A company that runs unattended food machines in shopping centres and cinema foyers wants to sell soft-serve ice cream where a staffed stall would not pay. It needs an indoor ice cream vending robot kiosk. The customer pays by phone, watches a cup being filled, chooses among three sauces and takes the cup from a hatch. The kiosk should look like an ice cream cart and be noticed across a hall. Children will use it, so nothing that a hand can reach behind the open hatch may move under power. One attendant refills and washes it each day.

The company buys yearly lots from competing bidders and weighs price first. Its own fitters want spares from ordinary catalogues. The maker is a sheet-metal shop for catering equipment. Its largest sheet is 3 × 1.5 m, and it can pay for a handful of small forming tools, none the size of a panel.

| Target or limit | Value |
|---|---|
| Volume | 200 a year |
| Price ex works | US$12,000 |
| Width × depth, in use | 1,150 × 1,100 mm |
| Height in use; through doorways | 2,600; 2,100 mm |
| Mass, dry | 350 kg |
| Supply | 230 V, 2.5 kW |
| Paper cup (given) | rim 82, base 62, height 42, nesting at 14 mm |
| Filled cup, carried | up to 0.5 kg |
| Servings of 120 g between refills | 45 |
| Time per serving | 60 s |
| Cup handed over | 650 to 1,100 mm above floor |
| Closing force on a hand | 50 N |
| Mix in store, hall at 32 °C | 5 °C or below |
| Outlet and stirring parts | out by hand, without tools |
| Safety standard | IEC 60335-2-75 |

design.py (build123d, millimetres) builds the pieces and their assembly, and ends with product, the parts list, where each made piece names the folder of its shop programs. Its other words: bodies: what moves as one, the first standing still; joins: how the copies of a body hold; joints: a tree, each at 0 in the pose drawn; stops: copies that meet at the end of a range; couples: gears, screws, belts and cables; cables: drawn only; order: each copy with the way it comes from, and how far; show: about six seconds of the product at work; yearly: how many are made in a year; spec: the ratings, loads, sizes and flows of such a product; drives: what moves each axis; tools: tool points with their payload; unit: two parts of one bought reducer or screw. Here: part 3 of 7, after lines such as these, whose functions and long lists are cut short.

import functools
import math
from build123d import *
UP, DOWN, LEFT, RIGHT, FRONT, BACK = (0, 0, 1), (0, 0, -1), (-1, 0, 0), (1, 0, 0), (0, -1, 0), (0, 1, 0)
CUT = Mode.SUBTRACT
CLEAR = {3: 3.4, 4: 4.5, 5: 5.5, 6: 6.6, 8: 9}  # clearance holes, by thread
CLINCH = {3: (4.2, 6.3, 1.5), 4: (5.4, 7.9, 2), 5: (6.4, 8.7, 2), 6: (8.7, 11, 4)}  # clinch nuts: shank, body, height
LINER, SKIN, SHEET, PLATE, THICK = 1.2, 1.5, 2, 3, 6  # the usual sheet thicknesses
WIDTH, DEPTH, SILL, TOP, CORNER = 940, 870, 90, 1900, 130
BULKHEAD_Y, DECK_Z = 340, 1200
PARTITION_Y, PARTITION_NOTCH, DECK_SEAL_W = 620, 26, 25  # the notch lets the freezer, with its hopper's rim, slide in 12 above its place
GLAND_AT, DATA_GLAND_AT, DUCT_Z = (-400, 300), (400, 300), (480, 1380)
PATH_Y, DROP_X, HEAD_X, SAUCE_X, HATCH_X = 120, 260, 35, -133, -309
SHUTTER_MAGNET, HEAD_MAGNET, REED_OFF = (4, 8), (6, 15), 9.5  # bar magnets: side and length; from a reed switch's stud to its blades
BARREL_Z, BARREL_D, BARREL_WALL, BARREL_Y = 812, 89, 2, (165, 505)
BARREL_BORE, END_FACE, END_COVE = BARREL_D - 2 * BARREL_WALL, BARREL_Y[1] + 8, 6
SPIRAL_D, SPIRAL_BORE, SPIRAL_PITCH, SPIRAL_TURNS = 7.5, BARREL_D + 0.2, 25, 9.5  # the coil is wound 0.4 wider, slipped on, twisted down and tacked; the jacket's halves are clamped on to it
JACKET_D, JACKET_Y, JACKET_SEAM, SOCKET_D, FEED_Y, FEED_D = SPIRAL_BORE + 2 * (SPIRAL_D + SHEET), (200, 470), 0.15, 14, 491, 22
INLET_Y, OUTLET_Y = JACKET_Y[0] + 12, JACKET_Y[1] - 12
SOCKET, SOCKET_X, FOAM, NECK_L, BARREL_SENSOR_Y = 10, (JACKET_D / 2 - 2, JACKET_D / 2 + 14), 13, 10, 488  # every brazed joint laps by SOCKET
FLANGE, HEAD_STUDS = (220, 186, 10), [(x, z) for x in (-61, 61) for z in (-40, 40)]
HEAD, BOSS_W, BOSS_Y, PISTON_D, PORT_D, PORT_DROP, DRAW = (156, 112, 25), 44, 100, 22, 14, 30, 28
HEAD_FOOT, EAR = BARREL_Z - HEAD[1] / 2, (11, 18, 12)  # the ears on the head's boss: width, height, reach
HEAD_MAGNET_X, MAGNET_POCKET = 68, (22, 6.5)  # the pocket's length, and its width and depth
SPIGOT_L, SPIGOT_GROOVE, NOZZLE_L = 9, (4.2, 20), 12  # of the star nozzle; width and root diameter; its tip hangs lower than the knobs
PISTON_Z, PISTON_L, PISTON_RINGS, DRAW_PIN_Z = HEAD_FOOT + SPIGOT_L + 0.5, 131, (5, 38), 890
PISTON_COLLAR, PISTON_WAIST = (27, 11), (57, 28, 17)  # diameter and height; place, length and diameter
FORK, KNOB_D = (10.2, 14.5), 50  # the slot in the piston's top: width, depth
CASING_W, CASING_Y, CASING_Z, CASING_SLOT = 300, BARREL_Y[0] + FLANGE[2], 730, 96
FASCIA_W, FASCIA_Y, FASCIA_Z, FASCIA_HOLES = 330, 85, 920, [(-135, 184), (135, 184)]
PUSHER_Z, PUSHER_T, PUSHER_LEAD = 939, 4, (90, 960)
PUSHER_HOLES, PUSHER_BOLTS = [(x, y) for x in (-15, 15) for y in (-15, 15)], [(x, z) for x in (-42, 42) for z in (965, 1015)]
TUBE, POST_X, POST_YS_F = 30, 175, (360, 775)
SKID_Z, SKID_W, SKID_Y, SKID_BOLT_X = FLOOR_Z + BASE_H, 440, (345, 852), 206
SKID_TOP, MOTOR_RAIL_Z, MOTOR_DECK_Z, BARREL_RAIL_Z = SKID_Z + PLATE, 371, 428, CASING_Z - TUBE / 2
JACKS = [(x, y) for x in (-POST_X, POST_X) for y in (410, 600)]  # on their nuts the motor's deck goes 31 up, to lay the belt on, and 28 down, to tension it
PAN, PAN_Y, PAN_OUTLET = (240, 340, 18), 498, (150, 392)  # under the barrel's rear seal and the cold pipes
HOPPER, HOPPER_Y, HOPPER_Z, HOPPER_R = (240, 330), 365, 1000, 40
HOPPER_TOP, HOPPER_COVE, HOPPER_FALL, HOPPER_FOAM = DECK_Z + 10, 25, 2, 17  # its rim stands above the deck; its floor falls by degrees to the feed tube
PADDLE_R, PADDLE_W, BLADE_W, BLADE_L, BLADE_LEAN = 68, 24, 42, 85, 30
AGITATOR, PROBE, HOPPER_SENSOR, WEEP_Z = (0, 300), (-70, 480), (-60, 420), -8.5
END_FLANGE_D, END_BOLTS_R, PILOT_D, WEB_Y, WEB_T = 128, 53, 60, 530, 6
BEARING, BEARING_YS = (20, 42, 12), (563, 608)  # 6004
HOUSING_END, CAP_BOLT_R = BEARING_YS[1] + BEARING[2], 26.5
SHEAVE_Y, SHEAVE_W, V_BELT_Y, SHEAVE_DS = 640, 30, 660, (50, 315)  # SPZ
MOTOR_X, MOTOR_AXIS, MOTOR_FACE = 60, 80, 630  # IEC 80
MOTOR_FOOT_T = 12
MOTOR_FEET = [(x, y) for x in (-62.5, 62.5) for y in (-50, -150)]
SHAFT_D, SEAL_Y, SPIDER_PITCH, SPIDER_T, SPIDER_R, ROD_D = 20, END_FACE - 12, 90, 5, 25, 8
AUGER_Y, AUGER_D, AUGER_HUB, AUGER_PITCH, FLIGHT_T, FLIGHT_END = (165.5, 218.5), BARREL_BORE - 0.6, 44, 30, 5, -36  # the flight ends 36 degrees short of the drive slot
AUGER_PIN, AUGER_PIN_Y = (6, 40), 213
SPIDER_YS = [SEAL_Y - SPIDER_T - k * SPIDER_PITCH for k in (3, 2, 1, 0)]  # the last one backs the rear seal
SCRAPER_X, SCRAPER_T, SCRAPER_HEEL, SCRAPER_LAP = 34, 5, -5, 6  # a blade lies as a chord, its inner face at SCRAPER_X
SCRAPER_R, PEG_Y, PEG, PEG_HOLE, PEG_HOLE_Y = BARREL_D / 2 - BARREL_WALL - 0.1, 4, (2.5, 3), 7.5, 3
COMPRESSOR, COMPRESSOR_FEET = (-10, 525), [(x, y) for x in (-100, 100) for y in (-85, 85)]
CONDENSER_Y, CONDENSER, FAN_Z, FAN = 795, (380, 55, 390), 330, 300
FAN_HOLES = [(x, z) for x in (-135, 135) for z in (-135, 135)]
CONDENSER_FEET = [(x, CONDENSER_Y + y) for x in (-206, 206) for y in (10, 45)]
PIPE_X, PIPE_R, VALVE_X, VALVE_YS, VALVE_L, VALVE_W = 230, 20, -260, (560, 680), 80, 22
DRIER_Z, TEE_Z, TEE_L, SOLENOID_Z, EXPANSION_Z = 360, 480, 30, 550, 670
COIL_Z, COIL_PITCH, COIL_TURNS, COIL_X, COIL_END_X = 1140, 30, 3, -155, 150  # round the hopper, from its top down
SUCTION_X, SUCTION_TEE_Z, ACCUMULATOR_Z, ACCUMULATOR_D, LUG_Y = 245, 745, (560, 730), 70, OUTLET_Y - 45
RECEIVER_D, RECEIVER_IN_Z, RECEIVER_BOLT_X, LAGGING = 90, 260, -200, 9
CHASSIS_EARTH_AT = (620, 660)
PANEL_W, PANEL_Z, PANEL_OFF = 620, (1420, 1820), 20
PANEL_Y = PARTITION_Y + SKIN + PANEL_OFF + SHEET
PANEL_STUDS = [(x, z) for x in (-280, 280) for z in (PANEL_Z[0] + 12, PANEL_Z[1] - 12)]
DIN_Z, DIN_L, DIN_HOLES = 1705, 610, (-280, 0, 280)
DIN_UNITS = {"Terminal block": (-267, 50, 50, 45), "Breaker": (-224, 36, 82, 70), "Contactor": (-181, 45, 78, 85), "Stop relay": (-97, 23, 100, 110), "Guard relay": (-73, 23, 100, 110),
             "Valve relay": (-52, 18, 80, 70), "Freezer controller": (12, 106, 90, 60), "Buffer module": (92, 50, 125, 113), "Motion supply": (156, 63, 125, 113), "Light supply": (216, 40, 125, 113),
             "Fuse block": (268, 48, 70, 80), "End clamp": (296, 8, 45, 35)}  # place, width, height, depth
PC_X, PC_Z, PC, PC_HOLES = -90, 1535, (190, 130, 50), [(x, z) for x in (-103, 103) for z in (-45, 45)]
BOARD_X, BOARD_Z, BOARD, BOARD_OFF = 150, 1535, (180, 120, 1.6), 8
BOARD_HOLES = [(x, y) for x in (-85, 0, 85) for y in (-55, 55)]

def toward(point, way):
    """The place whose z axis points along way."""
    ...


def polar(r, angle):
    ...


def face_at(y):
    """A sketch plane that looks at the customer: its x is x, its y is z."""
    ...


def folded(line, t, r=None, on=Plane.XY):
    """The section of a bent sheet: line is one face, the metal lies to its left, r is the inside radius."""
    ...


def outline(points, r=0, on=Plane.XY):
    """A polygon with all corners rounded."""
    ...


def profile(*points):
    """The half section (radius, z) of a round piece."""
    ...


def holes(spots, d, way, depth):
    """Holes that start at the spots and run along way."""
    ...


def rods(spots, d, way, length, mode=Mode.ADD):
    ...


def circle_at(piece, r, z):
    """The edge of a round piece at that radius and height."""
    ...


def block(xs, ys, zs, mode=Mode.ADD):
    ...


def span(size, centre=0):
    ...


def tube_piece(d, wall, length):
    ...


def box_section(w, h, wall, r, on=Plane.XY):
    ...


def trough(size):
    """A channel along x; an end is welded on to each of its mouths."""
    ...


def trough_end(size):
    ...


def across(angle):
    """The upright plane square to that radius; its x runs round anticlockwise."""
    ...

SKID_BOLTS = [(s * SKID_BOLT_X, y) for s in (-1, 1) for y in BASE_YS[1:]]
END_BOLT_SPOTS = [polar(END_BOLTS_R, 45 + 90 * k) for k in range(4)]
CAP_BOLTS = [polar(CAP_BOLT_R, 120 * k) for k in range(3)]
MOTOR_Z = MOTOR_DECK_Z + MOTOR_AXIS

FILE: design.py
def make_skid():
    with BuildPart() as piece:
        with BuildSketch(Plane.XY.offset(SKID_Z)):
            with Locations((0, sum(SKID_Y) / 2)):
                RectangleRounded(SKID_W, SKID_Y[1] - SKID_Y[0], 8)
        extrude(amount=PLATE)
        holes([(x, y, SKID_Z) for x, y in SKID_BOLTS], 8.5, UP, PLATE)
        holes([(COMPRESSOR[0] + x, COMPRESSOR[1] + y, SKID_Z) for x, y in COMPRESSOR_FEET] + [(x, y, SKID_Z) for x, y in [*CONDENSER_FEET, (RECEIVER_BOLT_X, VALVE_YS[0])]], 7, UP, PLATE)
    return piece.part


def make_motor_deck():
    with BuildPart() as piece:
        with BuildSketch(Plane.XY.offset(MOTOR_DECK_Z)):
            with Locations((0, MOTOR_FACE - 125)):
                RectangleRounded(2 * POST_X + TUBE, 240, 6)
            with Locations((-90, MOTOR_FACE - 125)):
                RectangleRounded(120, 140, 20, mode=CUT)
            with Locations(*[(MOTOR_X + x, MOTOR_FACE + y) for x, y in MOTOR_FEET], *JACKS):
                Circle(5, mode=CUT)
        extrude(amount=-THICK)
    return piece.part


def make_rear_pan():
    """It lies lengthwise in the chassis, and drains by a hose into the drip tray, where a leak is seen."""
    with BuildPart() as piece:
        add(trough(PAN))
        holes([(PAN_OUTLET[1] - PAN_Y, -PAN_OUTLET[0], 0)], 12.2, UP, SKIN)
    return piece.part


def make_rear_pan_end():
    return trough_end(PAN)


def make_pan_outlet():
    return tube_piece(12, 1, 20)


def make_top_deck():
    nose, wide, (front, back) = CASING_W / 2, POST_X + TUBE / 2, (POST_YS_F[0] - TUBE / 2, POST_YS_F[1] + TUBE / 2)
    with BuildPart() as piece:
        with BuildSketch(Plane.XY.offset(DECK_Z)):
            add(outline([(-nose, CASING_Y), (nose, CASING_Y), (nose, front), (wide, front), (wide, back), (-wide, back), (-wide, front), (-nose, front)], 2))
            with Locations((0, HOPPER_Y)):
                RectangleRounded(HOPPER[0] + 0.4, HOPPER[1] + 0.4, HOPPER_R + 0.2, mode=CUT)
        extrude(amount=SHEET, dir=DOWN)
        holes([(x, y, DECK_Z) for x, y in FASCIA_HOLES], CLINCH[4][0], DOWN, SHEET)
    return piece.part


def make_nose_casing():
    """Its slot lets it down over the finished barrel, behind the head flange."""
    half, back = CASING_W / 2, POST_YS_F[0] - TUBE / 2
    with BuildPart() as piece:
        extrude(folded([(-half, back), (-half, CASING_Y), (half, CASING_Y), (half, back)], SHEET, on=Plane.XY.offset(CASING_Z + SHEET)), DECK_Z - CASING_Z - 2 * SHEET, UP)
        holes([(0, CASING_Y, BARREL_Z)], CASING_SLOT, BACK, SHEET)
        block(span(CASING_SLOT), (CASING_Y, CASING_Y + SHEET), (CASING_Z, BARREL_Z), CUT)
        holes([(x, CASING_Y, z) for x, z in PUSHER_BOLTS], CLINCH[5][0], BACK, SHEET)
        holes([(PUSHER_LEAD[0], CASING_Y, PUSHER_LEAD[1])], 12, BACK, SHEET)
        holes([(HEAD_MAGNET_X + REED_OFF, CASING_Y, BARREL_Z)], 4, BACK, SHEET)
    return piece.part


def make_nose_floor():
    with BuildPart() as piece:
        with BuildSketch(Plane.XY.offset(CASING_Z)):
            with Locations((0, CASING_Y)):
                RectangleRounded(CASING_W, POST_YS_F[0] + 5 - CASING_Y, 2 * SHEET, align=(Align.CENTER, Align.MIN))
        extrude(amount=SHEET)
    return piece.part


def make_bearing_web():
    half, low = POST_X - TUBE / 2, BARREL_RAIL_Z - TUBE / 2 - BARREL_Z
    with BuildPart() as piece:
        extrude(outline([(-half, low), (half, low), (half, low + TUBE), (55, 72), (-55, 72), (-half, low + TUBE)], 3, face_at(0)), WEB_T, BACK)
        holes([(0, 0, 0)], PILOT_D + 0.4, BACK, WEB_T)
        holes([(x, 0, z) for x, z in END_BOLT_SPOTS], CLEAR[8], BACK, WEB_T)
    return piece.part


def make_fascia():
    half, top, relief = FASCIA_W / 2, DECK_Z + SKIN, 2 * SKIN + 0.5
    with BuildPart() as piece:
        extrude(folded([(CASING_Y + 16, top), (FASCIA_Y, top), (FASCIA_Y, FASCIA_Z), (CASING_Y - 2, FASCIA_Z)], SKIN, on=Plane.YZ), half - relief, both=True)
        extrude(folded([(-half, CASING_Y - 2), (-half, FASCIA_Y), (half, FASCIA_Y), (half, CASING_Y - 2)], SKIN, on=Plane.XY.offset(FASCIA_Z + relief)), top - FASCIA_Z - 2 * relief, UP)
        with BuildSketch(Plane.XY.offset(FASCIA_Z)):
            with Locations((0, CASING_Y)):
                RectangleRounded(42, 2 * (CASING_Y - FASCIA_Y - 11), 10)
        extrude(amount=SKIN, mode=CUT)
        holes([(x, y, top) for x, y in FASCIA_HOLES], 5.5, DOWN, SKIN)
    return piece.part


def make_fascia_panel():
    with BuildPart() as piece:
        with BuildSketch(face_at(0)):
            RectangleRounded(FASCIA_W - 28, DECK_Z - FASCIA_Z - 36, 3)
        extrude(amount=PLATE, dir=FRONT)
    return piece.part


# ---------------------------------------------------------------- barrel and beater (z runs along the barrel and is the product's y)

JACKET_ARC = 180 - math.degrees(2 * JACKET_SEAM / JACKET_D)


def make_barrel():
    """Once evaporator, end, feed tube and flange are welded on, its mouth is faced with the flange and its bore is honed."""
    with BuildPart() as piece:
        add(Pos(0, 0, BARREL_Y[0]) * tube_piece(BARREL_D, BARREL_WALL, BARREL_Y[1] - BARREL_Y[0]))
        holes([(0, 0, FEED_Y)], FEED_D, FRONT, BARREL_D)
    return piece.part


def make_evaporator_jacket():
    """One of two like half shells, laid on from the sides. Their seams open to take up what barrel and coil vary."""
    with BuildPart() as piece:
        with BuildSketch(Plane.XZ.rotated((0, 0, -JACKET_ARC / 2))):
            with Locations(((JACKET_D - SHEET) / 2, 0)):
                Rectangle(SHEET, JACKET_Y[1] - JACKET_Y[0])
        revolve(axis=Axis.Z, revolution_arc=JACKET_ARC)
        holes([(0, 0, OUTLET_Y - sum(JACKET_Y) / 2)], SOCKET_D, RIGHT, JACKET_D)
    return piece.part


def coiled_rod(d, r, pitch, height):
    with BuildPart() as piece:
        with BuildLine():
            path = Helix(pitch, height, r)
        with BuildSketch(Plane(path @ 0, z_dir=path % 0)):
            Circle(d / 2)
        sweep(is_frenet=True)
    return piece.part


def make_evaporator_spiral():
    """It makes the jacket one channel of 140 mm2, 2.9 m long, which wets the barrel all round and carries the oil on."""
    return coiled_rod(SPIRAL_D, (SPIRAL_BORE + SPIRAL_D) / 2, SPIRAL_PITCH, SPIRAL_PITCH * SPIRAL_TURNS)


def jacket_socket(d):
    """Welded into the jacket, it takes a pipe of d."""
    long, r = SOCKET_X[1] - SOCKET_X[0], d / 2
    with BuildPart() as piece:
        revolve(profile((r - 1, 0), (SOCKET_D / 2 - 0.05, 0), (SOCKET_D / 2 - 0.05, long), (r + 0.05, long), (r + 0.05, long - SOCKET), (r - 1, long - SOCKET)), Axis.Z)
    return piece.part


def make_inlet_socket():
    return jacket_socket(6)


def make_outlet_socket():
    return jacket_socket(10)


def make_jacket_ring():
    return tube_piece(JACKET_D, (JACKET_D - BARREL_D - 0.2) / 2, PLATE)


def make_barrel_insulation():
    barrel, jacket, outside = BARREL_D / 2, JACKET_D / 2, JACKET_D / 2 + FOAM
    front, back, first, last = CASING_Y + SHEET, BARREL_Y[1] + NECK_L, JACKET_Y[0] - PLATE, JACKET_Y[1] + PLATE
    with BuildPart() as piece:
        revolve(profile((barrel, front), (barrel + FOAM, front), (outside, first - FOAM / 2), (outside, last + FOAM / 2), (barrel + FOAM, last + 1.5 * FOAM), (barrel + FOAM, back),
                        (barrel, back), (barrel, last), (jacket, last), (jacket, first), (barrel, first)), Axis.Z)
        holes([(0, 0, INLET_Y)], SOCKET_D + 0.5, LEFT, JACKET_D)
        holes([(0, 0, OUTLET_Y)], SOCKET_D + 0.5, RIGHT, JACKET_D)
        holes([(0, 0, FEED_Y)], FEED_D + 0.5, FRONT, JACKET_D)
        block(span(9), (0, barrel + 5.5), span(21, BARREL_SENSOR_Y), CUT)
        holes([(0, 0, BARREL_SENSOR_Y)], 5, BACK, JACKET_D)
    return piece.part


def make_barrel_sensor():
    """It lies on the barrel's wall, under the foam."""
    with BuildPart() as piece:
        block(span(8), (0, BARREL_D / 2 + 5), span(20))
        holes([(0, 0, -10)], BARREL_D, UP, 20)
    return piece.part


def make_head_flange():
    """Its seam with the barrel is faced flush, so the head's O-ring lies on one flat face."""
    with BuildPart() as piece:
        with BuildSketch(face_at(0)):
            with Locations((0, CASING_Z + FLANGE[1] / 2 - BARREL_Z)):
                RectangleRounded(FLANGE[0], FLANGE[1], 3)
            Circle(BARREL_D / 2 + 0.1, mode=CUT)
        extrude(amount=FLANGE[2], dir=BACK)
        holes([(x, 0, z) for x, z in HEAD_STUDS], 8, BACK, FLANGE[2])
    return piece.part


def make_barrel_end():
    """Its hollow neck is butt-welded to the barrel right through, and the root is honed away with the bore; a cove leads to the seal's face."""
    bore, neck, seam, end = BARREL_BORE / 2, BARREL_D / 2, BARREL_Y[1], BARREL_Y[1] + NECK_L
    with BuildPart() as piece:
        revolve(profile((10.5, END_FACE), (bore, END_FACE), (bore, seam), (neck, seam), (neck, end), (END_FLANGE_D / 2, end), (END_FLANGE_D / 2, WEB_Y), (PILOT_D / 2 + 0.5, WEB_Y), (PILOT_D / 2, WEB_Y - 0.5),
                        (PILOT_D / 2, WEB_Y - 4.5), (10.5, WEB_Y - 4.5)), Axis.Z)
        fillet(circle_at(piece, bore, END_FACE), END_COVE)
        holes([(x, y, end) for x, y in END_BOLT_SPOTS], 8, UP, WEB_Y - end)
    return piece.part


DRAIN_Y = 556


def make_bearing_housing():
    pilot, seat, face = PILOT_D / 2 - 0.03, BEARING[1] / 2, WEB_Y + WEB_T
    with BuildPart() as piece:
        revolve(profile((19, WEB_Y - 4), (pilot - 0.5, WEB_Y - 4), (pilot, WEB_Y - 3.5), (pilot, face), (END_FLANGE_D / 2, face), (END_FLANGE_D / 2, face + 12), (32, face + 12), (32, HOUSING_END), (seat + 0.5, HOUSING_END), (seat, HOUSING_END - 0.5), (seat, BEARING_YS[0]), (19, BEARING_YS[0])), Axis.Z)
        holes([(0, 0, DRAIN_Y)], 8, BACK, 32)  # what passes the rear seal runs out here, short of the bearings, into the rear pan
        holes([(x, y, face) for x, y in END_BOLT_SPOTS], CLEAR[8], UP, 12)
        holes([(x, y, HOUSING_END) for x, y in CAP_BOLTS], 4, DOWN, 10)
    return piece.part


def make_bearing_cap():
    with BuildPart() as piece:
        add(tube_piece(64, 14, PLATE))
        holes([(x, y, 0) for x, y in CAP_BOLTS], CLEAR[4], UP, PLATE)
    return piece.part


def sleeve(d, bore, length):
    with BuildPart() as piece:
        revolve(profile((bore / 2, 0), (d / 2 - 0.3, 0), (d / 2, 0.3), (d / 2, length - 0.3), (d / 2 - 0.3, length), (bore / 2, length)), Axis.Z)
    return piece.part


def make_outer_spacer():
    return sleeve(BEARING[1] - 0.2, 36, BEARING_YS[1] - BEARING_YS[0] - BEARING[2])


def make_inner_spacer():
    return sleeve(26, BEARING[0] + 0.2, BEARING_YS[1] - BEARING_YS[0] - BEARING[2])


def make_sheave_spacer():
    return sleeve(26, BEARING[0] + 0.2, SHEAVE_Y - HOUSING_END)


TANG, TANG_Y, SPINDLE_Y, KEY = 13, (535, 555), 528, (6, 22)
SPINDLE_END, KEY_Y = SHEAVE_Y + SHEAVE_W - 0.5, SHEAVE_Y + SHEAVE_W / 2


def make_spindle():
    """Its pilot bore centres the beater's shaft, and its slot drives the tang."""
    r, pilot, floor = BEARING[0] / 2, SHAFT_D / 2 + 0.05, TANG_Y[0] + 1
    with BuildPart() as piece:
        revolve(profile((0, floor), (pilot, floor), (pilot, SPINDLE_Y + 1), (pilot + 1, SPINDLE_Y), (17.5, SPINDLE_Y), (18.5, SPINDLE_Y + 1), (18.5, BEARING_YS[0] - 2), (13, BEARING_YS[0] - 2), (13, BEARING_YS[0]), (r, BEARING_YS[0]), (r, SPINDLE_END - 1), (r - 1, SPINDLE_END), (0, SPINDLE_END)), Axis.Z)
        block(span(40), span(TANG + 0.2), (SPINDLE_Y, TANG_Y[1] + 0.5), CUT)
        with BuildSketch(Plane.YZ.offset(r - 3.5)):
            with Locations((0, KEY_Y)):
                SlotOverall(KEY[1], KEY[0], rotation=90)  # DIN 6885
        extrude(amount=4, mode=CUT)
        holes([(0, 0, SPINDLE_END)], 8, DOWN, 16)
    return piece.part


def make_key():
    with BuildPart() as piece:
        with BuildSketch(Plane.YZ):
            SlotOverall(KEY[1], KEY[0], rotation=90)
        extrude(amount=KEY[0])
    return piece.part


def make_sheave_end_plate():
    return tube_piece(34, 12.5, PLATE)


def sheave(pitch_d, bore):
    """SPZ pulley with one groove and a keyway at +x."""
    r, groove = pitch_d / 2 + 2, V_BELT_Y - SHEAVE_Y
    with BuildPart() as piece:
        revolve(profile((bore / 2, 0), (22, 0), (22, groove - 8), (r, groove - 8), (r, groove - 4.85), (r - 11, groove - 1.15), (r - 11, groove + 1.15), (r, groove + 4.85), (r, groove + 8), (22, groove + 8), (22, SHEAVE_W), (bore / 2, SHEAVE_W)), Axis.Z)
        block((0, bore / 2 + 2.8), span(KEY[0]), (0, SHEAVE_W), CUT)
        if pitch_d > 200:
            holes([(*polar(92, 60 * k), 0) for k in range(6)], 78, UP, SHEAVE_W)
        else:
            holes([(0, 0, 6)], 6, RIGHT, 22)
    return piece.part


def make_v_belt():
    """Its origin is the spindle's axis; the motor's lies along +x."""
    small, large = (d / 2 + 2 for d in SHEAVE_DS)
    apart = math.hypot(MOTOR_X, BARREL_Z - MOTOR_Z)
    lean = math.degrees(math.acos((large - small) / apart))
    with BuildPart() as piece:
        with BuildLine() as run:
            a = CenterArc((0, 0), large, lean, 360 - 2 * lean)
            b = CenterArc((apart, 0), small, -lean, 2 * lean)
            Line(a @ 1, b @ 0)
            Line(b @ 1, a @ 0)
        start = Plane(a @ 0, x_dir=(a @ 0).normalized(), z_dir=a % 0)
        sweep(outline([(0, -4.85), (0, 4.85), (-8, 2.16), (-8, -2.16)], on=start), run.wire())
    return piece.part


def make_beater_motor():
    """IEC 80 on feet; the origin is the middle of its drive end, the shaft points along +y."""
    with BuildPart() as piece:
        rods([(0, 0, 0)], 130, FRONT, 200)
        with Locations(toward((0, -100, 0), FRONT)), PolarLocations(70, 14, -28, 252):
            Box(16, 4, 160)
        rods([(0, -185, 0)], 154, FRONT, 62)
        block(span(80), (-130, -40), (60, 118))
        block(span(156), (-165, -35), (-MOTOR_AXIS, MOTOR_FOOT_T - MOTOR_AXIS))
        block(span(70), (-165, -35), (-MOTOR_AXIS, -50))
        holes([(0, 0, 0)], 20.1, FRONT, 180)
        holes([(0, -44, 0)], 71, FRONT, 92)
        holes([(x, y, -MOTOR_AXIS) for x, y in MOTOR_FEET], 10, UP, MOTOR_FOOT_T)
    return piece.part


def make_beater_motor_rotor():
    with BuildPart() as piece:
        rods([(0, 0, 0)], 20, DOWN, 179.8)
        rods([(0, 0, -45)], 70, DOWN, 90)
        rods([(0, 0, 0)], 19, UP, 40)
        block((6, 12), span(KEY[0]), (6, 38))
    return piece.part


def make_beater_shaft():
    """Its nose runs in the head's bush, and its tang lies in the spindle's slot."""
    r, front = SHAFT_D / 2, BARREL_Y[0]
    with BuildPart() as piece:
        revolve(profile((0, front - 11), (5, front - 11), (6, front - 10), (6, front + 0.5), (r, front + 0.5), (r, TANG_Y[1] - 1), (r - 1, TANG_Y[1]), (0, TANG_Y[1])), Axis.Z)
        for s in (-1, 1):
            block(span(24), (s * TANG / 2, s * 12), TANG_Y, CUT)
        holes([(-r, 0, AUGER_PIN_Y)], AUGER_PIN[0], RIGHT, SHAFT_D)
    return piece.part


FLIGHT_RISE = AUGER_Y[1] - AUGER_Y[0] - FLIGHT_T
FLIGHT_START, AUGER_BORE, AUGER_SLOT = FLIGHT_END - 360 * FLIGHT_RISE / AUGER_PITCH, SHAFT_D + 0.4, AUGER_PIN[0] + 0.4


def make_auger():
    """Its flight fills the bore before the head, and pushes the ice cream out: 30 kPa at a flow stress of 1 kPa, to which helices and hopper add 11,
    against 25 at most for port and star. It slips on to the shaft by hand, and its thrust seats its slot on the cross pin."""
    (front, back), root, bore = AUGER_Y, AUGER_HUB / 2 - 1, AUGER_BORE / 2
    with BuildPart() as piece:
        start = Plane.XZ.rotated((0, 0, FLIGHT_START))
        section = outline([(root, front), (AUGER_D / 2, front), (AUGER_D / 2, front + FLIGHT_T), (root, front + FLIGHT_T)], on=start)
        sweep(section, Rot(0, 0, FLIGHT_START) * Edge.make_helix(AUGER_PITCH, FLIGHT_RISE, root, (0, 0, front)), is_frenet=True)
        revolve(profile((bore, front), (AUGER_HUB / 2, front), (AUGER_HUB / 2, back), (bore + 1, back), (bore, back - 1)), Axis.Z)
        block(span(AUGER_HUB), span(AUGER_SLOT), (AUGER_PIN_Y - AUGER_PIN[0] / 2, back), CUT)
    return piece.part


SCRAPER = [(SCRAPER_X, SCRAPER_HEEL), (SCRAPER_X + 1.5, SCRAPER_HEEL), (SCRAPER_X + SCRAPER_T, SCRAPER_HEEL + 3.5), (SCRAPER_X + SCRAPER_T, 13), (SCRAPER_X, math.sqrt(SCRAPER_R ** 2 - SCRAPER_X ** 2))]
HOOK_FLANK = 35  # degrees; a blade's heel has 45, so it can swing out as its edge wears


def make_beater_spider():
    """Each arm ends in a seat with a peg, and a hook that takes the blade's heel."""
    seat, root, (peg_x, (peg_low, peg_high)) = SCRAPER_X - 0.2, SCRAPER_HEEL - 0.2, (SCRAPER_X + PEG[0], span(PEG[1], PEG_Y))
    lip = (SCRAPER_X + 6, root + 4.3 * math.tan(math.radians(HOOK_FLANK)))
    arm = [(0, -13), (36, -13), (40, -8), lip, (SCRAPER_X + 1.7, root), (seat, root), (seat, peg_low), (peg_x, peg_low), (peg_x, peg_high), (seat, peg_high), (seat, 11), (0, 11)]
    with BuildPart() as piece:
        with BuildSketch():
            Circle(SPIDER_R)
            with PolarLocations(0, 2):
                add(outline(arm))
            Circle(SHAFT_D / 2 + 0.1, mode=CUT)
        extrude(amount=SPIDER_T)
    return piece.part


HELIX_R, HELIX_L, HELIX_LEAD = SPIDER_R + ROD_D / 2, SPIDER_YS[-1] - SPIDER_YS[0], 2 * SPIDER_PITCH


def make_beater_helix():
    """It passes each spider between the arms, and drives the ice cream toward the head."""
    return coiled_rod(ROD_D, HELIX_R, HELIX_LEAD, HELIX_L)


def make_scraper():
    """Its knife edge leads, and the ice cream swings it about its heel on to the wall. Turned over or end for end, it won't lie on the pegs."""
    first, last = SPIDER_YS[0] - SCRAPER_LAP, SPIDER_YS[-1] + SPIDER_T + SCRAPER_LAP
    with BuildPart() as piece:
        extrude(outline(SCRAPER, on=Plane.XY.offset(first)), last - first, UP)
        holes([(SCRAPER_X, PEG_HOLE_Y, y + SPIDER_T / 2) for y in SPIDER_YS], PEG_HOLE, RIGHT, SCRAPER_T)
    return piece.part


def make_rear_seal():
    """It is 14 long when free, and drawn as fitted: the barrel's end bends its lip back further than the beater's end play."""
    with BuildPart() as piece:
        revolve(profile((9.45, 0), (15, 0), (15, 6), (20, 11.5), (19, 12.3), (17, 12.3), (13, 8), (9.45, 8)), Axis.Z)
    return piece.part


# ---------------------------------------------------------------- head and draw valve (origin: the barrel's mouth; z toward the customer, y up)

PISTON_OFF = BARREL_Y[0] - PATH_Y
NOZZLE_SCREW = (BOSS_W / 2, (SPIGOT_L - HEAD[1]) / 2, PISTON_OFF)
BOSS_H = BARREL_Y[0] - BOSS_Y
EAR_HOLE = (BOSS_W / 2, (HEAD[1] - EAR[1]) / 2, BOSS_H + 5)

HEAD_RING, HEAD_GROOVE, PISTON_GROOVE = (92, 3), (45.6, 49.6, 2.4), (2.8, 18.7)  # bore and cord; radii and depth; width and root diameter


def make_freezer_head():
    with BuildPart() as piece:
        with BuildSketch():
            RectangleRounded(HEAD[0], HEAD[1], 14)
        extrude(amount=HEAD[2])
        block(span(BOSS_W), span(HEAD[1]), (0, BOSS_H))
        for x in span(BOSS_W - EAR[0]):
            block(span(EAR[0], x), span(EAR[1], EAR_HOLE[1]), (BOSS_H, BOSS_H + EAR[2]))
        holes([EAR_HOLE], 6, LEFT, BOSS_W)
        with BuildSketch():
            with Locations((HEAD_MAGNET_X, 0)):
                SlotOverall(*MAGNET_POCKET, rotation=90)  # the magnet is potted in flush, with food-grade epoxy
        extrude(amount=MAGNET_POCKET[1], mode=CUT)
        with BuildSketch():
            Circle(HEAD_GROOVE[1])
            Circle(HEAD_GROOVE[0], mode=CUT)
        extrude(amount=HEAD_GROOVE[2], mode=CUT)
        holes([(x, y, 0) for x, y in HEAD_STUDS], CLEAR[8], UP, HEAD[2])
        holes([(0, 0, 0)], 16, UP, 12)
        holes([(0, -PORT_DROP, 0)], PORT_D, UP, PISTON_OFF)
        holes([(0, -HEAD[1] / 2, PISTON_OFF)], PISTON_D, BACK, HEAD[1])
        holes([NOZZLE_SCREW], 4, LEFT, BOSS_W / 2)
    return piece.part


def make_nose_bush():
    """The beater's shoulder shuts it in."""
    return sleeve(16.08, 12.3, 11.5)


def make_star_nozzle():
    """A set screw in its groove holds it against the push of the ice cream; a knurled knob on the screw lets it be turned by hand."""
    r, root, (low, high) = PISTON_D / 2 - 0.05, SPIGOT_GROOVE[1] / 2, span(SPIGOT_GROOVE[0], SPIGOT_L / 2)
    with BuildPart() as piece:
        revolve(profile((0, -NOZZLE_L), (10, -NOZZLE_L), (13, 3 - NOZZLE_L), (13, 0), (r, 0), (r, low), (root, low), (root, high), (r, high), (r, SPIGOT_L - 0.5), (r - 0.5, SPIGOT_L), (0, SPIGOT_L)), Axis.Z)
        extrude(outline(STAR, on=Plane.XY.offset(-NOZZLE_L)), SPIGOT_L + NOZZLE_L, UP, mode=CUT)
    return piece.part


STAR = [polar(8.5 if k % 2 else 5.2, 30 * k) for k in range(12)]


def make_draw_piston():
    """With the pin out, its fork slides forward off the push rod, so the head comes off by hand."""
    r, collar, neck = PISTON_D / 2 - 0.1, PISTON_COLLAR[0] / 2, PISTON_L - PISTON_COLLAR[1]
    with BuildPart() as piece:
        revolve(profile((0, 0), (r - 0.8, 0), (r, 0.8), (r, neck), (collar, neck), (collar, PISTON_L - 0.5), (collar - 0.5, PISTON_L), (0, PISTON_L)), Axis.Z)
        for z, width, root in [*[(z, *PISTON_GROOVE) for z in PISTON_RINGS], PISTON_WAIST]:
            low, high = span(width, z)
            revolve(profile((root / 2, low), (r, low), (r, high), (root / 2, high)), Axis.Z, mode=CUT)
        block(span(FORK[0]), span(2 * collar), (PISTON_L - FORK[1], PISTON_L), CUT)
        holes([(-collar, 0, DRAW_PIN_Z - PISTON_Z)], 4.1, RIGHT, 2 * collar)
    return piece.part


def make_knob():
    with BuildPart() as piece:
        rods([(0, 0, 0)], 22, UP, 34)
        extrude(outline([polar(r, 120 * k + a) for k in range(3) for r, a in ((KNOB_D / 2, -12), (KNOB_D / 2, 12), (12, 60))], 3, Plane.XY.offset(18)), 13, UP)
        holes([(0, 0, 34)], 17, DOWN, 4)
        holes([(0, 0, 0)], 8, UP, 24)
    return piece.part


def make_push_rod_bracket():
    low = PUSHER_Z - PUSHER_T
    with BuildPart() as piece:
        extrude(folded([(PATH_Y - 26, low), (CASING_Y, low), (CASING_Y, PUSHER_BOLTS[1][1] + 15)], PUSHER_T, 5, Plane.YZ), 55, both=True)
        holes([(0, PATH_Y, low)], 18, UP, PUSHER_T)
        holes([(x, PATH_Y + y, low) for x, y in PUSHER_HOLES], CLEAR[4], UP, PUSHER_T)
        holes([(x, CASING_Y, z) for x, z in PUSHER_BOLTS], 6.5, FRONT, PUSHER_T)
    return piece.part


def make_push_rod_case():
    with BuildPart() as piece:
        with BuildSketch():
            RectangleRounded(42, 42, 5)
        extrude(amount=125)
        block((-21, 66), span(42), (125, 165))
        rods([(45, 0, 125)], 38, DOWN, 32)
        holes([(0, 0, 0)], 16.1, UP, 60 + DRAW)
        holes([(x, y, 0) for x, y in PUSHER_HOLES], 4, UP, 10)
    return piece.part


def make_push_rod():
    shoulder = PISTON_Z + PISTON_L - PUSHER_Z
    with BuildPart() as piece:
        revolve(profile((0, shoulder - 14), (4.5, shoulder - 14), (5, shoulder - 13.5), (5, shoulder), (8, shoulder), (8, 60), (0, 60)), Axis.Z)
        holes([(-5, 0, DRAW_PIN_Z - PUSHER_Z)], 4.1, RIGHT, 10)
    return piece.part


def make_release_pin():
    with BuildPart() as piece:
        rods([(0, 0, 0)], 4, DOWN, 32)
        rods([(0, 0, 0)], 9, UP, 6)
    return piece.part


# ---------------------------------------------------------------- hopper (x = 0 is the barrel's axis)

AGITATOR_BOLTS = [(x, 0) for x in span(50)]
FLOOR_UP, FLOOR_DOWN = ((0, *polar(s, 90 - HOPPER_FALL)) for s in (1, -1))


def on_floor(x, y, z=0):
    """A place on the hopper's sloping floor, which is lowest at the far edge of the feed tube."""
    lowest = FEED_Y + FEED_D / 2
    return toward((0, lowest, HOPPER_Z), FLOOR_UP) * Pos(x, y - lowest, z)


def hopper_form(grow=0, top=HOPPER_TOP):
    """The hopper's room, grown at walls and floor."""
    with BuildPart() as form:
        with BuildSketch(Plane.XY.offset(top)):
            with Locations((0, HOPPER_Y)):
                RectangleRounded(*(size + 2 * (grow - SKIN) for size in HOPPER), HOPPER_R + grow - SKIN)
        extrude(amount=BARREL_Z - top)
        split(bisect_by=Plane(on_floor(0, HOPPER_Y, -grow)))
        fillet(form.faces().sort_by(Axis.Z)[0].edges(), HOPPER_COVE + grow)
    return form.part


HOPPER_HOLES = [(on_floor(0, FEED_Y, 1).position, FEED_D + 0.2, DOWN), (on_floor(*AGITATOR, 1).position, 20.2, FLOOR_DOWN), (on_floor(*PROBE, 1).position, 8.5, FLOOR_DOWN)]


def make_hopper():
    """A deep-drawn pan without seams or corners; the welds of feed tube and agitator boss are ground flush."""
    with BuildPart() as piece:
        add(hopper_form(SKIN))
        add(hopper_form(), mode=CUT)
        for spot, d, way in HOPPER_HOLES:
            holes([spot], d, way, SKIN + 2)
    return piece.part


def make_hopper_insulation():
    """It is poured after welding and brazing, into the nose casing and a form that is clamped on behind and below; plugs keep nuts, agitator and probe free."""
    nose, half, front, step = CASING_W / 2 - SHEET, HOPPER[0] / 2 + HOPPER_FOAM, CASING_Y + SHEET, POST_YS_F[0] - TUBE / 2
    back, foot = HOPPER_Y + HOPPER[1] / 2 + HOPPER_FOAM + 8, BARREL_Z + JACKET_D / 2 + FOAM + 0.5
    with BuildPart() as piece:
        plan = [(-nose, front), (nose, front), (nose, step), (half, step), (half, back), (-half, back), (-half, step), (-nose, step)]
        extrude(outline(plan, SHEET, Plane.XY.offset(foot)), DECK_Z - SHEET - foot, UP)
        split(bisect_by=Plane(on_floor(0, HOPPER_Y, -SKIN - HOPPER_FOAM)))
        rods([(0, FEED_Y, foot)], FEED_D + 2 * LAGGING, UP, HOPPER_Z - foot)
        add(hopper_form(SKIN), mode=CUT)
        with BuildSketch(Plane.XY.offset(COIL_END_Z - 5)):
            with Locations((0, HOPPER_Y)):
                RectangleRounded(HOPPER[0] + 12.4, HOPPER[1] + 12.4, HOPPER_R + 6.2)  # the foam between the coil's turns is left out
        extrude(amount=COIL_Z - COIL_END_Z + 10, mode=CUT)
        holes([(0, COIL_Y, COIL_Z)], 8, LEFT, HOPPER[0])
        holes([(0, COIL_Y, COIL_END_Z)], 8, RIGHT, HOPPER[0])
        holes([(0, FEED_Y, foot)], FEED_D + 0.5, UP, HOPPER_Z - foot)
        for spot, d in ((AGITATOR, 63), (PROBE, 22), (HOPPER_SENSOR, 5)):
            holes([on_floor(*spot).position], d, FLOOR_DOWN, 2 * HOPPER_FOAM)
        with Locations(on_floor(*AGITATOR)):
            block(span(10), (0, 80), (-2 * HOPPER_FOAM, 0), CUT)  # for the weep hose
        with Locations(on_floor(*HOPPER_SENSOR)):
            block(span(21), span(9), (-SKIN - 5.5, 0), CUT)
        holes([(x, front, z) for x, z in PUSHER_BOLTS], 12, BACK, 8)
        holes([(x, y, DECK_Z) for x, y in FASCIA_HOLES], 12, DOWN, 10)
    return piece.part


def make_feed_tube():
    """Its foot is notched to the barrel's bore, and lies flush in it; z = 0 is the barrel's axis."""
    with BuildPart() as piece:
        add(tube_piece(FEED_D, 2, HOPPER_Z - BARREL_Z))
        holes([(0, -FEED_D, 0)], BARREL_BORE, BACK, 2 * FEED_D)
    return piece.part


def make_air_tube():
    """Stands in the feed tube: mix runs in at the side hole and draws air down with it."""
    with BuildPart() as piece:
        revolve(profile((6, -25), (8.4, -25), (8.9, -24), (8.9, 0), (10, 0), (10, 170), (6, 170)), Axis.Z)
        holes([(0, 0, 10)], 4.2, FRONT, 10)
    return piece.part


def make_hopper_lid():
    with BuildPart() as piece:
        with BuildSketch():
            RectangleRounded(HOPPER[0] + 14, HOPPER[1] + 14, HOPPER_R + 7)
        extrude(amount=5)
        with BuildSketch():
            RectangleRounded(HOPPER[0] - 6, HOPPER[1] - 6, HOPPER_R - 3)
        extrude(amount=-5)
        holes([(0, 0, 5)], 8.5, DOWN, 10)
    return piece.part


def make_agitator_boss():
    """The seal lies flush in its top. What gets past is thrown off by the slinger, and leaves by the side hole above the motor."""
    with BuildPart() as piece:
        revolve(profile((5, -15), (31, -15), (31, 0), (10, 0), (10, 5), (8, 5), (8, 0), (7.5, 0), (7.5, -12), (5, -12)), Axis.Z)
        holes([(x, y, -15) for x, y in AGITATOR_BOLTS], 4, UP, 10)
        holes([(0, 0, WEEP_Z)], 6, BACK, 31)
    return piece.part


def make_slinger():
    with BuildPart() as piece:
        revolve(profile((3.85, 0), (6.5, 0), (6.5, 1), (5.5, 4), (3.85, 4)), Axis.Z)  # it is stretched over the shaft of 8
    return piece.part


def make_lip_seal():
    with BuildPart() as piece:
        revolve(profile((6, 0), (8, 0), (8, 5), (4, 5), (4, 3.5), (6, 3.5)), Axis.Z)
    return piece.part


def make_agitator_motor():
    with BuildPart() as piece:
        with BuildSketch():
            SlotOverall(60, 37)
        extrude(amount=-3)
        rods([(0, 0, 0)], 37, DOWN, 58)
        holes([(0, 0, 0)], 8.1, DOWN, 15)
        holes([(x, y, 0) for x, y in AGITATOR_BOLTS], CLEAR[4], DOWN, 3)
    return piece.part


def make_agitator_shaft():
    with BuildPart() as piece:
        rods([(0, 0, -14.8)], 8, UP, 38.6)
        for s in (-1, 1):
            block(span(8), (s * 3, s * 4), (22, 24), CUT)
        holes([(0, 0, 23.8)], 4, DOWN, 10)
    return piece.part


def make_agitator_paddle():
    """Its two blades meet the mix face on and lean back, so they lift it from the floor and turn the hopper over about four times a minute."""
    heel, (out, up) = -PADDLE_W / 2 - 2 * SHEET, polar(BLADE_L, 90 + BLADE_LEAN)
    with BuildPart() as piece:
        block(span(2 * PADDLE_R), span(PADDLE_W), (0, SHEET))
        for turn in (0, 180):
            extrude(folded([(heel + out, up), (heel, 0), (0, 0)], SHEET, on=across(turn).offset(PADDLE_R - BLADE_W / 2)), BLADE_W / 2, both=True)
        with BuildSketch():
            Circle(4.1)
            Rectangle(10, 6.15, mode=Mode.INTERSECT)
        extrude(amount=SHEET, mode=CUT)
    return piece.part


def make_level_probe():
    with BuildPart() as piece:
        revolve(profile((0, -16), (4, -16), (4, 0), (9, 0), (9, 8), (2.5, 12), (2.5, 60), (0, 60)), Axis.Z)
    return piece.part


def make_thermistor():
    with BuildPart() as piece:
        block(span(20), span(8), (0, 5))
    return piece.part


# ---------------------------------------------------------------- refrigeration (x = 0 is the barrel's axis)

SUCTION_PORT, DISCHARGE_PORT = (100, OUTLET_Y, 260), (100, 530, 310)
GAS_IN, LIQUID_OUT = (CONDENSER[0] / 2 + 14, CONDENSER_Y + 27, 490), (-CONDENSER[0] / 2 - 14, CONDENSER_Y + 27, 180)
COIL_R, COIL_Y, COIL_END_Z = HOPPER_R + 3, HOPPER_Y + HOPPER[1] / 2 + 3, COIL_Z - COIL_PITCH * COIL_TURNS
HOPPER_VALVE_X, BRACKET_X = COIL_X + SOCKET - VALVE_L, VALVE_X + VALVE_W / 2
VALVE_HOLES = [(y, SOLENOID_Z + z) for y in VALVE_YS for z in span(20, VALVE_L / 2)]
BYPASS_Y, BYPASS_Z = 405, 610
LINK_L = TEE_Z - DRIER_Z - VALVE_L  # the free length of a link pipe

# Behind receiver and drier the liquid parts at a tee. One solenoid and expansion valve feed the front of the barrel's jacket; a second pair
# feeds the coil round the hopper, which a pressure regulator keeps at -4 C. Both returns meet above the accumulator, which is fixed to the
# chassis; a loop takes up the compressor's shake. The circuit is evacuated and charged at the valves of receiver and accumulator.
# The hopper alone takes a tenth of the compressor's output: a bypass valve then lets hot gas into the suction, and holds it at 1 bar, above the cut-out.
DISCHARGE_RUN = [(DISCHARGE_PORT[0] + TEE_L - SOCKET, *DISCHARGE_PORT[1:]), (PIPE_X, *DISCHARGE_PORT[1:]), (PIPE_X, GAS_IN[1], DISCHARGE_PORT[2]), (PIPE_X, *GAS_IN[1:]), (GAS_IN[0] - SOCKET, *GAS_IN[1:])]
LIQUID_RUN = [(LIQUID_OUT[0] + SOCKET, *LIQUID_OUT[1:]), (VALVE_X, *LIQUID_OUT[1:]), (VALVE_X, LIQUID_OUT[1], RECEIVER_IN_Z), (VALVE_X, VALVE_YS[0] + RECEIVER_D / 2 + 5, RECEIVER_IN_Z)]
INJECTION_RUN = [(VALVE_X, VALVE_YS[0], EXPANSION_Z + VALVE_L - SOCKET), (VALVE_X, VALVE_YS[0], BARREL_Z), (VALVE_X, 410, BARREL_Z), (-95, 410, BARREL_Z), (-95, INLET_Y, BARREL_Z), (SOCKET - SOCKET_X[1], INLET_Y, BARREL_Z)]
BRANCH_RUN = [(VALVE_X, VALVE_YS[0] + TEE_L / 2 - SOCKET, TEE_Z + TEE_L / 2), (VALVE_X, VALVE_YS[1], TEE_Z + TEE_L / 2), (VALVE_X, VALVE_YS[1], SOLENOID_Z + SOCKET)]
RISER_RUN = [(VALVE_X, VALVE_YS[1], SOLENOID_Z + VALVE_L - SOCKET), (VALVE_X, VALVE_YS[1], COIL_Z), (VALVE_X, COIL_Y, COIL_Z), (HOPPER_VALVE_X + SOCKET, COIL_Y, COIL_Z)]
SUCTION_RUN = [(SOCKET_X[1] - SOCKET, OUTLET_Y, BARREL_Z), (SUCTION_X, OUTLET_Y, BARREL_Z), (SUCTION_X, OUTLET_Y, SUCTION_TEE_Z + TEE_L - SOCKET)]
RETURN_RUN = [(COIL_END_X + VALVE_L - 2 * SOCKET, COIL_Y, COIL_END_Z), (SUCTION_X, COIL_Y, COIL_END_Z), (SUCTION_X, COIL_Y, SUCTION_TEE_Z + TEE_L / 2), (SUCTION_X, OUTLET_Y + TEE_L / 2 - SOCKET, SUCTION_TEE_Z + TEE_L / 2)]
HOT_GAS_RUN = [*[(DISCHARGE_PORT[0] + TEE_L / 2, y, DISCHARGE_PORT[2]) for y in (DISCHARGE_PORT[1] - TEE_L / 2 + SOCKET, BYPASS_Y)], *[(SUCTION_X, BYPASS_Y, z) for z in (DISCHARGE_PORT[2], BYPASS_Z + SOCKET)]]
BYPASS_RUN = [(SUCTION_X, BYPASS_Y, BYPASS_Z + VALVE_L - SOCKET), *[(SUCTION_X, y, SUCTION_TEE_Z + TEE_L / 2) for y in (BYPASS_Y, OUTLET_Y - TEE_L / 2 + SOCKET)]]
LOOP_RUN = [(SUCTION_X, OUTLET_Y, ACCUMULATOR_Z[0] - SOCKET), *[(x, y, SUCTION_PORT[2]) for x, y in ((SUCTION_X, OUTLET_Y), (SUCTION_X, 640), (160, 640), (160, OUTLET_Y), (SUCTION_PORT[0] - SOCKET, OUTLET_Y))]]


def coil_run():
    x, front = HOPPER[0] / 2 + 3, 2 * HOPPER_Y - COIL_Y
    corners = [(x, COIL_Y), (x, front), (-x, front), (-x, COIL_Y)] * COIL_TURNS
    turns = [(a, b, COIL_Z - COIL_PITCH * ((k + 3) // 4)) for k, (a, b) in enumerate(corners)]  # it steps down along the right wall
    return [(COIL_X, COIL_Y, COIL_Z), *turns, (COIL_END_X, COIL_Y, COIL_END_Z)]


def pipe(run, d, radius=PIPE_R, wall=1):
    with BuildPart() as piece:
        with BuildLine() as path:
            FilletPolyline(*run, radius=radius)
        with BuildSketch(Plane(run[0], z_dir=Vector(run[1]) - Vector(run[0]))):
            Circle(d / 2)
            Circle(d / 2 - wall, mode=CUT)
        sweep(path=path.wire())
    return piece.part


def make_discharge_pipe():
    return pipe(DISCHARGE_RUN, 8)


def make_hot_gas_pipe():
    return pipe(HOT_GAS_RUN, 6)


def make_bypass_pipe():
    return pipe(BYPASS_RUN, 6)


def make_liquid_pipe():
    return pipe(LIQUID_RUN, 6)


def make_injection_pipe():
    return pipe(INJECTION_RUN, 6)


def make_branch_pipe():
    return pipe(BRANCH_RUN, 6)


def make_riser_pipe():
    return pipe(RISER_RUN, 6)


def make_hopper_coil():
    return pipe(coil_run(), 6, COIL_R)


def make_suction_pipe():
    return pipe(SUCTION_RUN, 10)


def make_return_pipe():
    return pipe(RETURN_RUN, 6)


def make_suction_loop():
    return pipe(LOOP_RUN, 10)


def make_link_pipe():
    return tube_piece(6, 1, LINK_L + 2 * SOCKET)


def lagging(run, d):
    """Foam round a cold pipe of d, from socket to socket."""
    first, last = (Vector(a) + (Vector(b) - Vector(a)).normalized() * (SOCKET + 0.5) for a, b in (run[:2], run[:-3:-1]))
    return pipe([first, *run[1:-1], last], d + 2 * LAGGING, wall=LAGGING - 0.1)


def line_fitting(kind):
    """Filter drier, solenoid valve, expansion valve or pressure regulator, with a solder socket for 6 mm pipe at each end."""
    with BuildPart() as piece:
        rods([(0, 0, 0)], 9, UP, VALVE_L)
        if kind == "drier":
            revolve(profile((0, 12), (8, 12), (19, 20), (19, VALVE_L - 20), (8, VALVE_L - 12), (0, VALVE_L - 12)), Axis.Z)
        else:
            block(span(VALVE_W), span(VALVE_W), span(32, VALVE_L / 2))
            rods([(0, 0, VALVE_L / 2)], 14, LEFT, 26)
            rods([(-26, 0, VALVE_L / 2)], *{"solenoid": (34, LEFT, 40), "expansion": (42, LEFT, 9), "regulator": (26, LEFT, 45)}[kind])
        if kind == "solenoid":
            holes([(VALVE_W / 2, 0, z) for z in span(20, VALVE_L / 2)], 4, LEFT, 7.5)
        holes([(0, 0, 0)], 4, UP, VALVE_L)
        holes([(0, 0, 0), (0, 0, VALVE_L - SOCKET)], 6.1, UP, SOCKET)
    return piece.part


def tee(d, branches=(BACK,)):
    """It takes pipe of d in its run, and of 6 in each branch."""
    middle = Vector(0, 0, TEE_L / 2)
    with BuildPart() as piece:
        rods([(0, 0, 0)], d + 2.5, UP, TEE_L)
        for way in branches:
            rods([middle], 8, way, TEE_L / 2)
            holes([middle], 4, way, TEE_L / 2)
            holes([middle + Vector(way) * (TEE_L / 2 - SOCKET)], 6.1, way, SOCKET)
        holes([(0, 0, 0)], d - 1.5, UP, TEE_L)
        holes([(0, 0, 0), (0, 0, TEE_L - SOCKET)], d + 0.1, UP, SOCKET)
    return piece.part


def make_liquid_receiver():
    """The liquid comes in at its side, and leaves by a dip tube at its top."""
    x, y, top, r = VALVE_X, VALVE_YS[0], DRIER_Z - LINK_L, RECEIVER_D / 2
    with BuildPart() as piece:
        rods([(x, y, SKID_TOP + PLATE)], RECEIVER_D, UP, top - 15 - SKID_TOP - PLATE)
        fillet(piece.faces().sort_by(Axis.Z)[-1].edges(), 25)
        block((x, RECEIVER_BOLT_X + 15), span(40, y), (SKID_TOP, SKID_TOP + PLATE))
        holes([(RECEIVER_BOLT_X, y, SKID_TOP)], 7, UP, PLATE)
        rods([(x, y, RECEIVER_IN_Z)], 11, LEFT, r + 25)  # service valve
        for port, way in (((x, y, top), DOWN), ((x, y + r + 15, RECEIVER_IN_Z), FRONT)):
            rods([port], 9, way, 20)
            holes([port], 6.1, way, SOCKET)
    return piece.part


def make_accumulator():
    (low, high), x, y, wall = ACCUMULATOR_Z, SUCTION_X, OUTLET_Y, POST_X + TUBE / 2
    with BuildPart() as piece:
        rods([(x, y, low)], ACCUMULATOR_D, UP, high - low)
        fillet(piece.edges().filter_by(GeomType.CIRCLE), 12)
        rods([(x, y, high)], 10, UP, SUCTION_TEE_Z + SOCKET - high)
        rods([(x, y, low)], 13, DOWN, 2 * SOCKET)
        holes([(x, y, low - 2 * SOCKET)], 10.1, UP, SOCKET)
        rods([(x, y, low + 60)], 11, BACK, ACCUMULATOR_D / 2 + 25)  # service valve
        block((wall, x), (y - PLATE, y), span(24, BARREL_RAIL_Z))
        block((wall, wall + PLATE), (LUG_Y - 12, y), span(24, BARREL_RAIL_Z))
        holes([(wall, LUG_Y, BARREL_RAIL_Z)], 8, RIGHT, PLATE)
    return piece.part


def make_valve_bracket():
    """Welded under a side tube, it carries both solenoid valves and the freezer's earth stud."""
    top, (front, back) = BARREL_RAIL_Z - TUBE / 2, VALVE_YS
    with BuildPart() as piece:
        extrude(folded([(-POST_X, top), (BRACKET_X, top), (BRACKET_X, SOLENOID_Z + 18)], PLATE, on=face_at(front - 15)), back - front + 30, BACK)
        holes([(BRACKET_X, y, z) for y, z in VALVE_HOLES], 5, RIGHT, PLATE)
        holes([(BRACKET_X, *CHASSIS_EARTH_AT)], 6, RIGHT, PLATE)
    return piece.part


def make_compressor():
    x, y = COMPRESSOR
    with BuildPart() as piece:
        with BuildSketch(Plane.XY.offset(SKID_TOP + 10)):
            with Locations(COMPRESSOR):
                SlotOverall(220, 170, rotation=90)
        extrude(amount=205)
        fillet(piece.faces().sort_by(Axis.Z)[-1].edges(), 55)
        for b in {b for a, b in COMPRESSOR_FEET}:
            block(span(224, x), span(26, y + b), (SKID_TOP + 10, SKID_TOP + 13))
        rods([(x + a, y + b, SKID_TOP) for a, b in COMPRESSOR_FEET], 24, UP, 10)
        holes([(x + a, y + b, SKID_TOP) for a, b in COMPRESSOR_FEET], 7, UP, 13)
        block((x - 108, x), span(60, y), (220, 280))  # terminal box
        for port, d, bore in ((SUCTION_PORT, 13, 10.1), (Vector(DISCHARGE_PORT) + (SOCKET, 0, 0), 8, 6)):
            rods([port], d, LEFT, 60)
            holes([port], bore, LEFT, SOCKET)
    return piece.part


def make_condenser():
    wide, deep, high = CONDENSER
    with BuildPart() as piece:
        block(span(wide), (CONDENSER_Y, CONDENSER_Y + deep), (SKID_TOP, SKID_TOP + high))
        block(span(wide + 56), (CONDENSER_Y, CONDENSER_Y + deep), (SKID_TOP, SKID_TOP + PLATE))
        with BuildSketch(face_at(CONDENSER_Y)):
            with Locations((0, FAN_Z)), GridLocations(10, 0, 25, 1):
                Rectangle(7, high - 50)
        extrude(amount=deep, dir=BACK, mode=CUT)
        holes([(x, y, SKID_TOP) for x, y in CONDENSER_FEET], 7, UP, PLATE)
        holes([(x, CONDENSER_Y, FAN_Z + z) for x, z in FAN_HOLES], 5, BACK, 12)
        for port, d, way in ((GAS_IN, 8, LEFT), (LIQUID_OUT, 6, RIGHT)):
            rods([port], d + 3, way, 16)
            holes([port], d + 0.1, way, SOCKET)
    return piece.part


def make_condenser_seal():
    """A foam strip between condenser and service panel, so that the warm air can't turn back. It is 28 thick, and drawn as squeezed."""
    wide, deep, high = CONDENSER
    with BuildPart() as piece:
        with BuildSketch(face_at(CONDENSER_Y + deep)):
            with Locations((0, SKID_TOP + high / 2)):
                Rectangle(wide, high)
                Rectangle(wide - 30, high - 30, mode=CUT)
        extrude(amount=DEPTH - CONDENSER_Y - deep, dir=BACK)
    return piece.part


def make_fan_frame():
    with BuildPart() as piece:
        with BuildSketch():
            RectangleRounded(FAN, FAN, 10)
        extrude(amount=3)
        rods([(0, 0, 0)], 266, UP, 66)
        holes([(0, 0, 0)], 260, UP, 66)
        with BuildSketch(Plane.XY.offset(66)):
            for r in range(55, 140, 13):
                add(Circle(r, mode=Mode.PRIVATE) - Circle(r - 3, mode=Mode.PRIVATE))  # finger guard
            Rectangle(264, 8)
            Rectangle(8, 264)
            Circle(42)
        extrude(amount=3)
        rods([(0, 0, 66)], 60, DOWN, 46)
        holes([(x, y, 0) for x, y in FAN_HOLES], 6, UP, 3)
    return piece.part


def make_fan_rotor():
    with BuildPart() as piece:
        rods([(0, 0, 14)], 80, UP, 50)
        with PolarLocations(80, 5):
            with Locations((0, 0, 38)):
                Box(84, 64, 2, rotation=(-30, 0, 0))
        holes([(0, 0, 19.8)], 60.1, UP, 50)
    return piece.part


# ---------------------------------------------------------------- electrics

PANEL_HOLES = [(x, DIN_Z) for x in DIN_HOLES] + [(PC_X + x, PC_Z + z) for x, z in PC_HOLES]


def make_electrical_panel():
    wall, face, (low, high) = PARTITION_Y + SKIN, PANEL_Y - SHEET, PANEL_Z
    with BuildPart() as piece:
        extrude(folded([(wall, high), (wall, high - 26), (face, high - 26), (face, low + 26), (wall, low + 26), (wall, low)], SHEET, on=Plane.YZ), PANEL_W / 2, both=True)
        holes([(x, wall, z) for x, z in PANEL_STUDS], 7.5, BACK, SHEET)
        holes([(x, face, z) for x, z in PANEL_HOLES], CLINCH[4][0], BACK, SHEET)
        holes([(BOARD_X + x, face, BOARD_Z + z) for x, z in BOARD_HOLES], 4.2, BACK, SHEET)
    return piece.part


def make_din_rail():
    """EN 60715 top-hat rail 35 x 7.5."""
    with BuildPart() as piece:
        half = [(13.5, 0), (13.5, 6.5), (17.5, 6.5), (17.5, 7.5), (12.5, 7.5), (12.5, 1)]
        extrude(outline(half + [(-y, z) for y, z in half[::-1]], on=Plane.YZ), DIN_L / 2, both=True)
        holes([(x, 0, 0) for x in DIN_HOLES], 5.2, UP, 1)
    return piece.part


def din_unit(name):
    _, wide, high, deep = DIN_UNITS[name]
    with BuildPart() as piece:
        block(span(wide), span(high), (2, 0.7 * deep))
        block(span(wide), span(high if deep > 100 else 45), (2, deep))
        block(span(wide), span(35), (2, 7.5), CUT)
    return piece.part


def make_computer():
    with BuildPart() as piece:
        block(span(PC[0]), span(PC[1]), (0, PC[2]))
        block(span(PC[0] + 30), span(PC[1] - 20), (0, 2))
        with Locations((0, 0, PC[2])), GridLocations(12, 0, 15, 1):
            Box(6, PC[1], 14, mode=CUT)
        holes([(x, y, 0) for x, y in PC_HOLES], 5, UP, 2)
    return piece.part


def make_motion_board():
    with BuildPart() as piece:
        with BuildSketch():
            Rectangle(BOARD[0], BOARD[1])
            with Locations(*BOARD_HOLES):
                Circle(1.6, mode=CUT)
        extrude(amount=BOARD[2])
    return piece.part


def make_cable_duct():
    with BuildPart() as piece:
        extrude(box_section(40, 40, 1.5, 1), DUCT_Z[1] - DUCT_Z[0], UP)
    return piece.part


# ---------------------------------------------------------------- places

HALVES = (Rot(0, 0, 0), Rot(0, 180, 0))
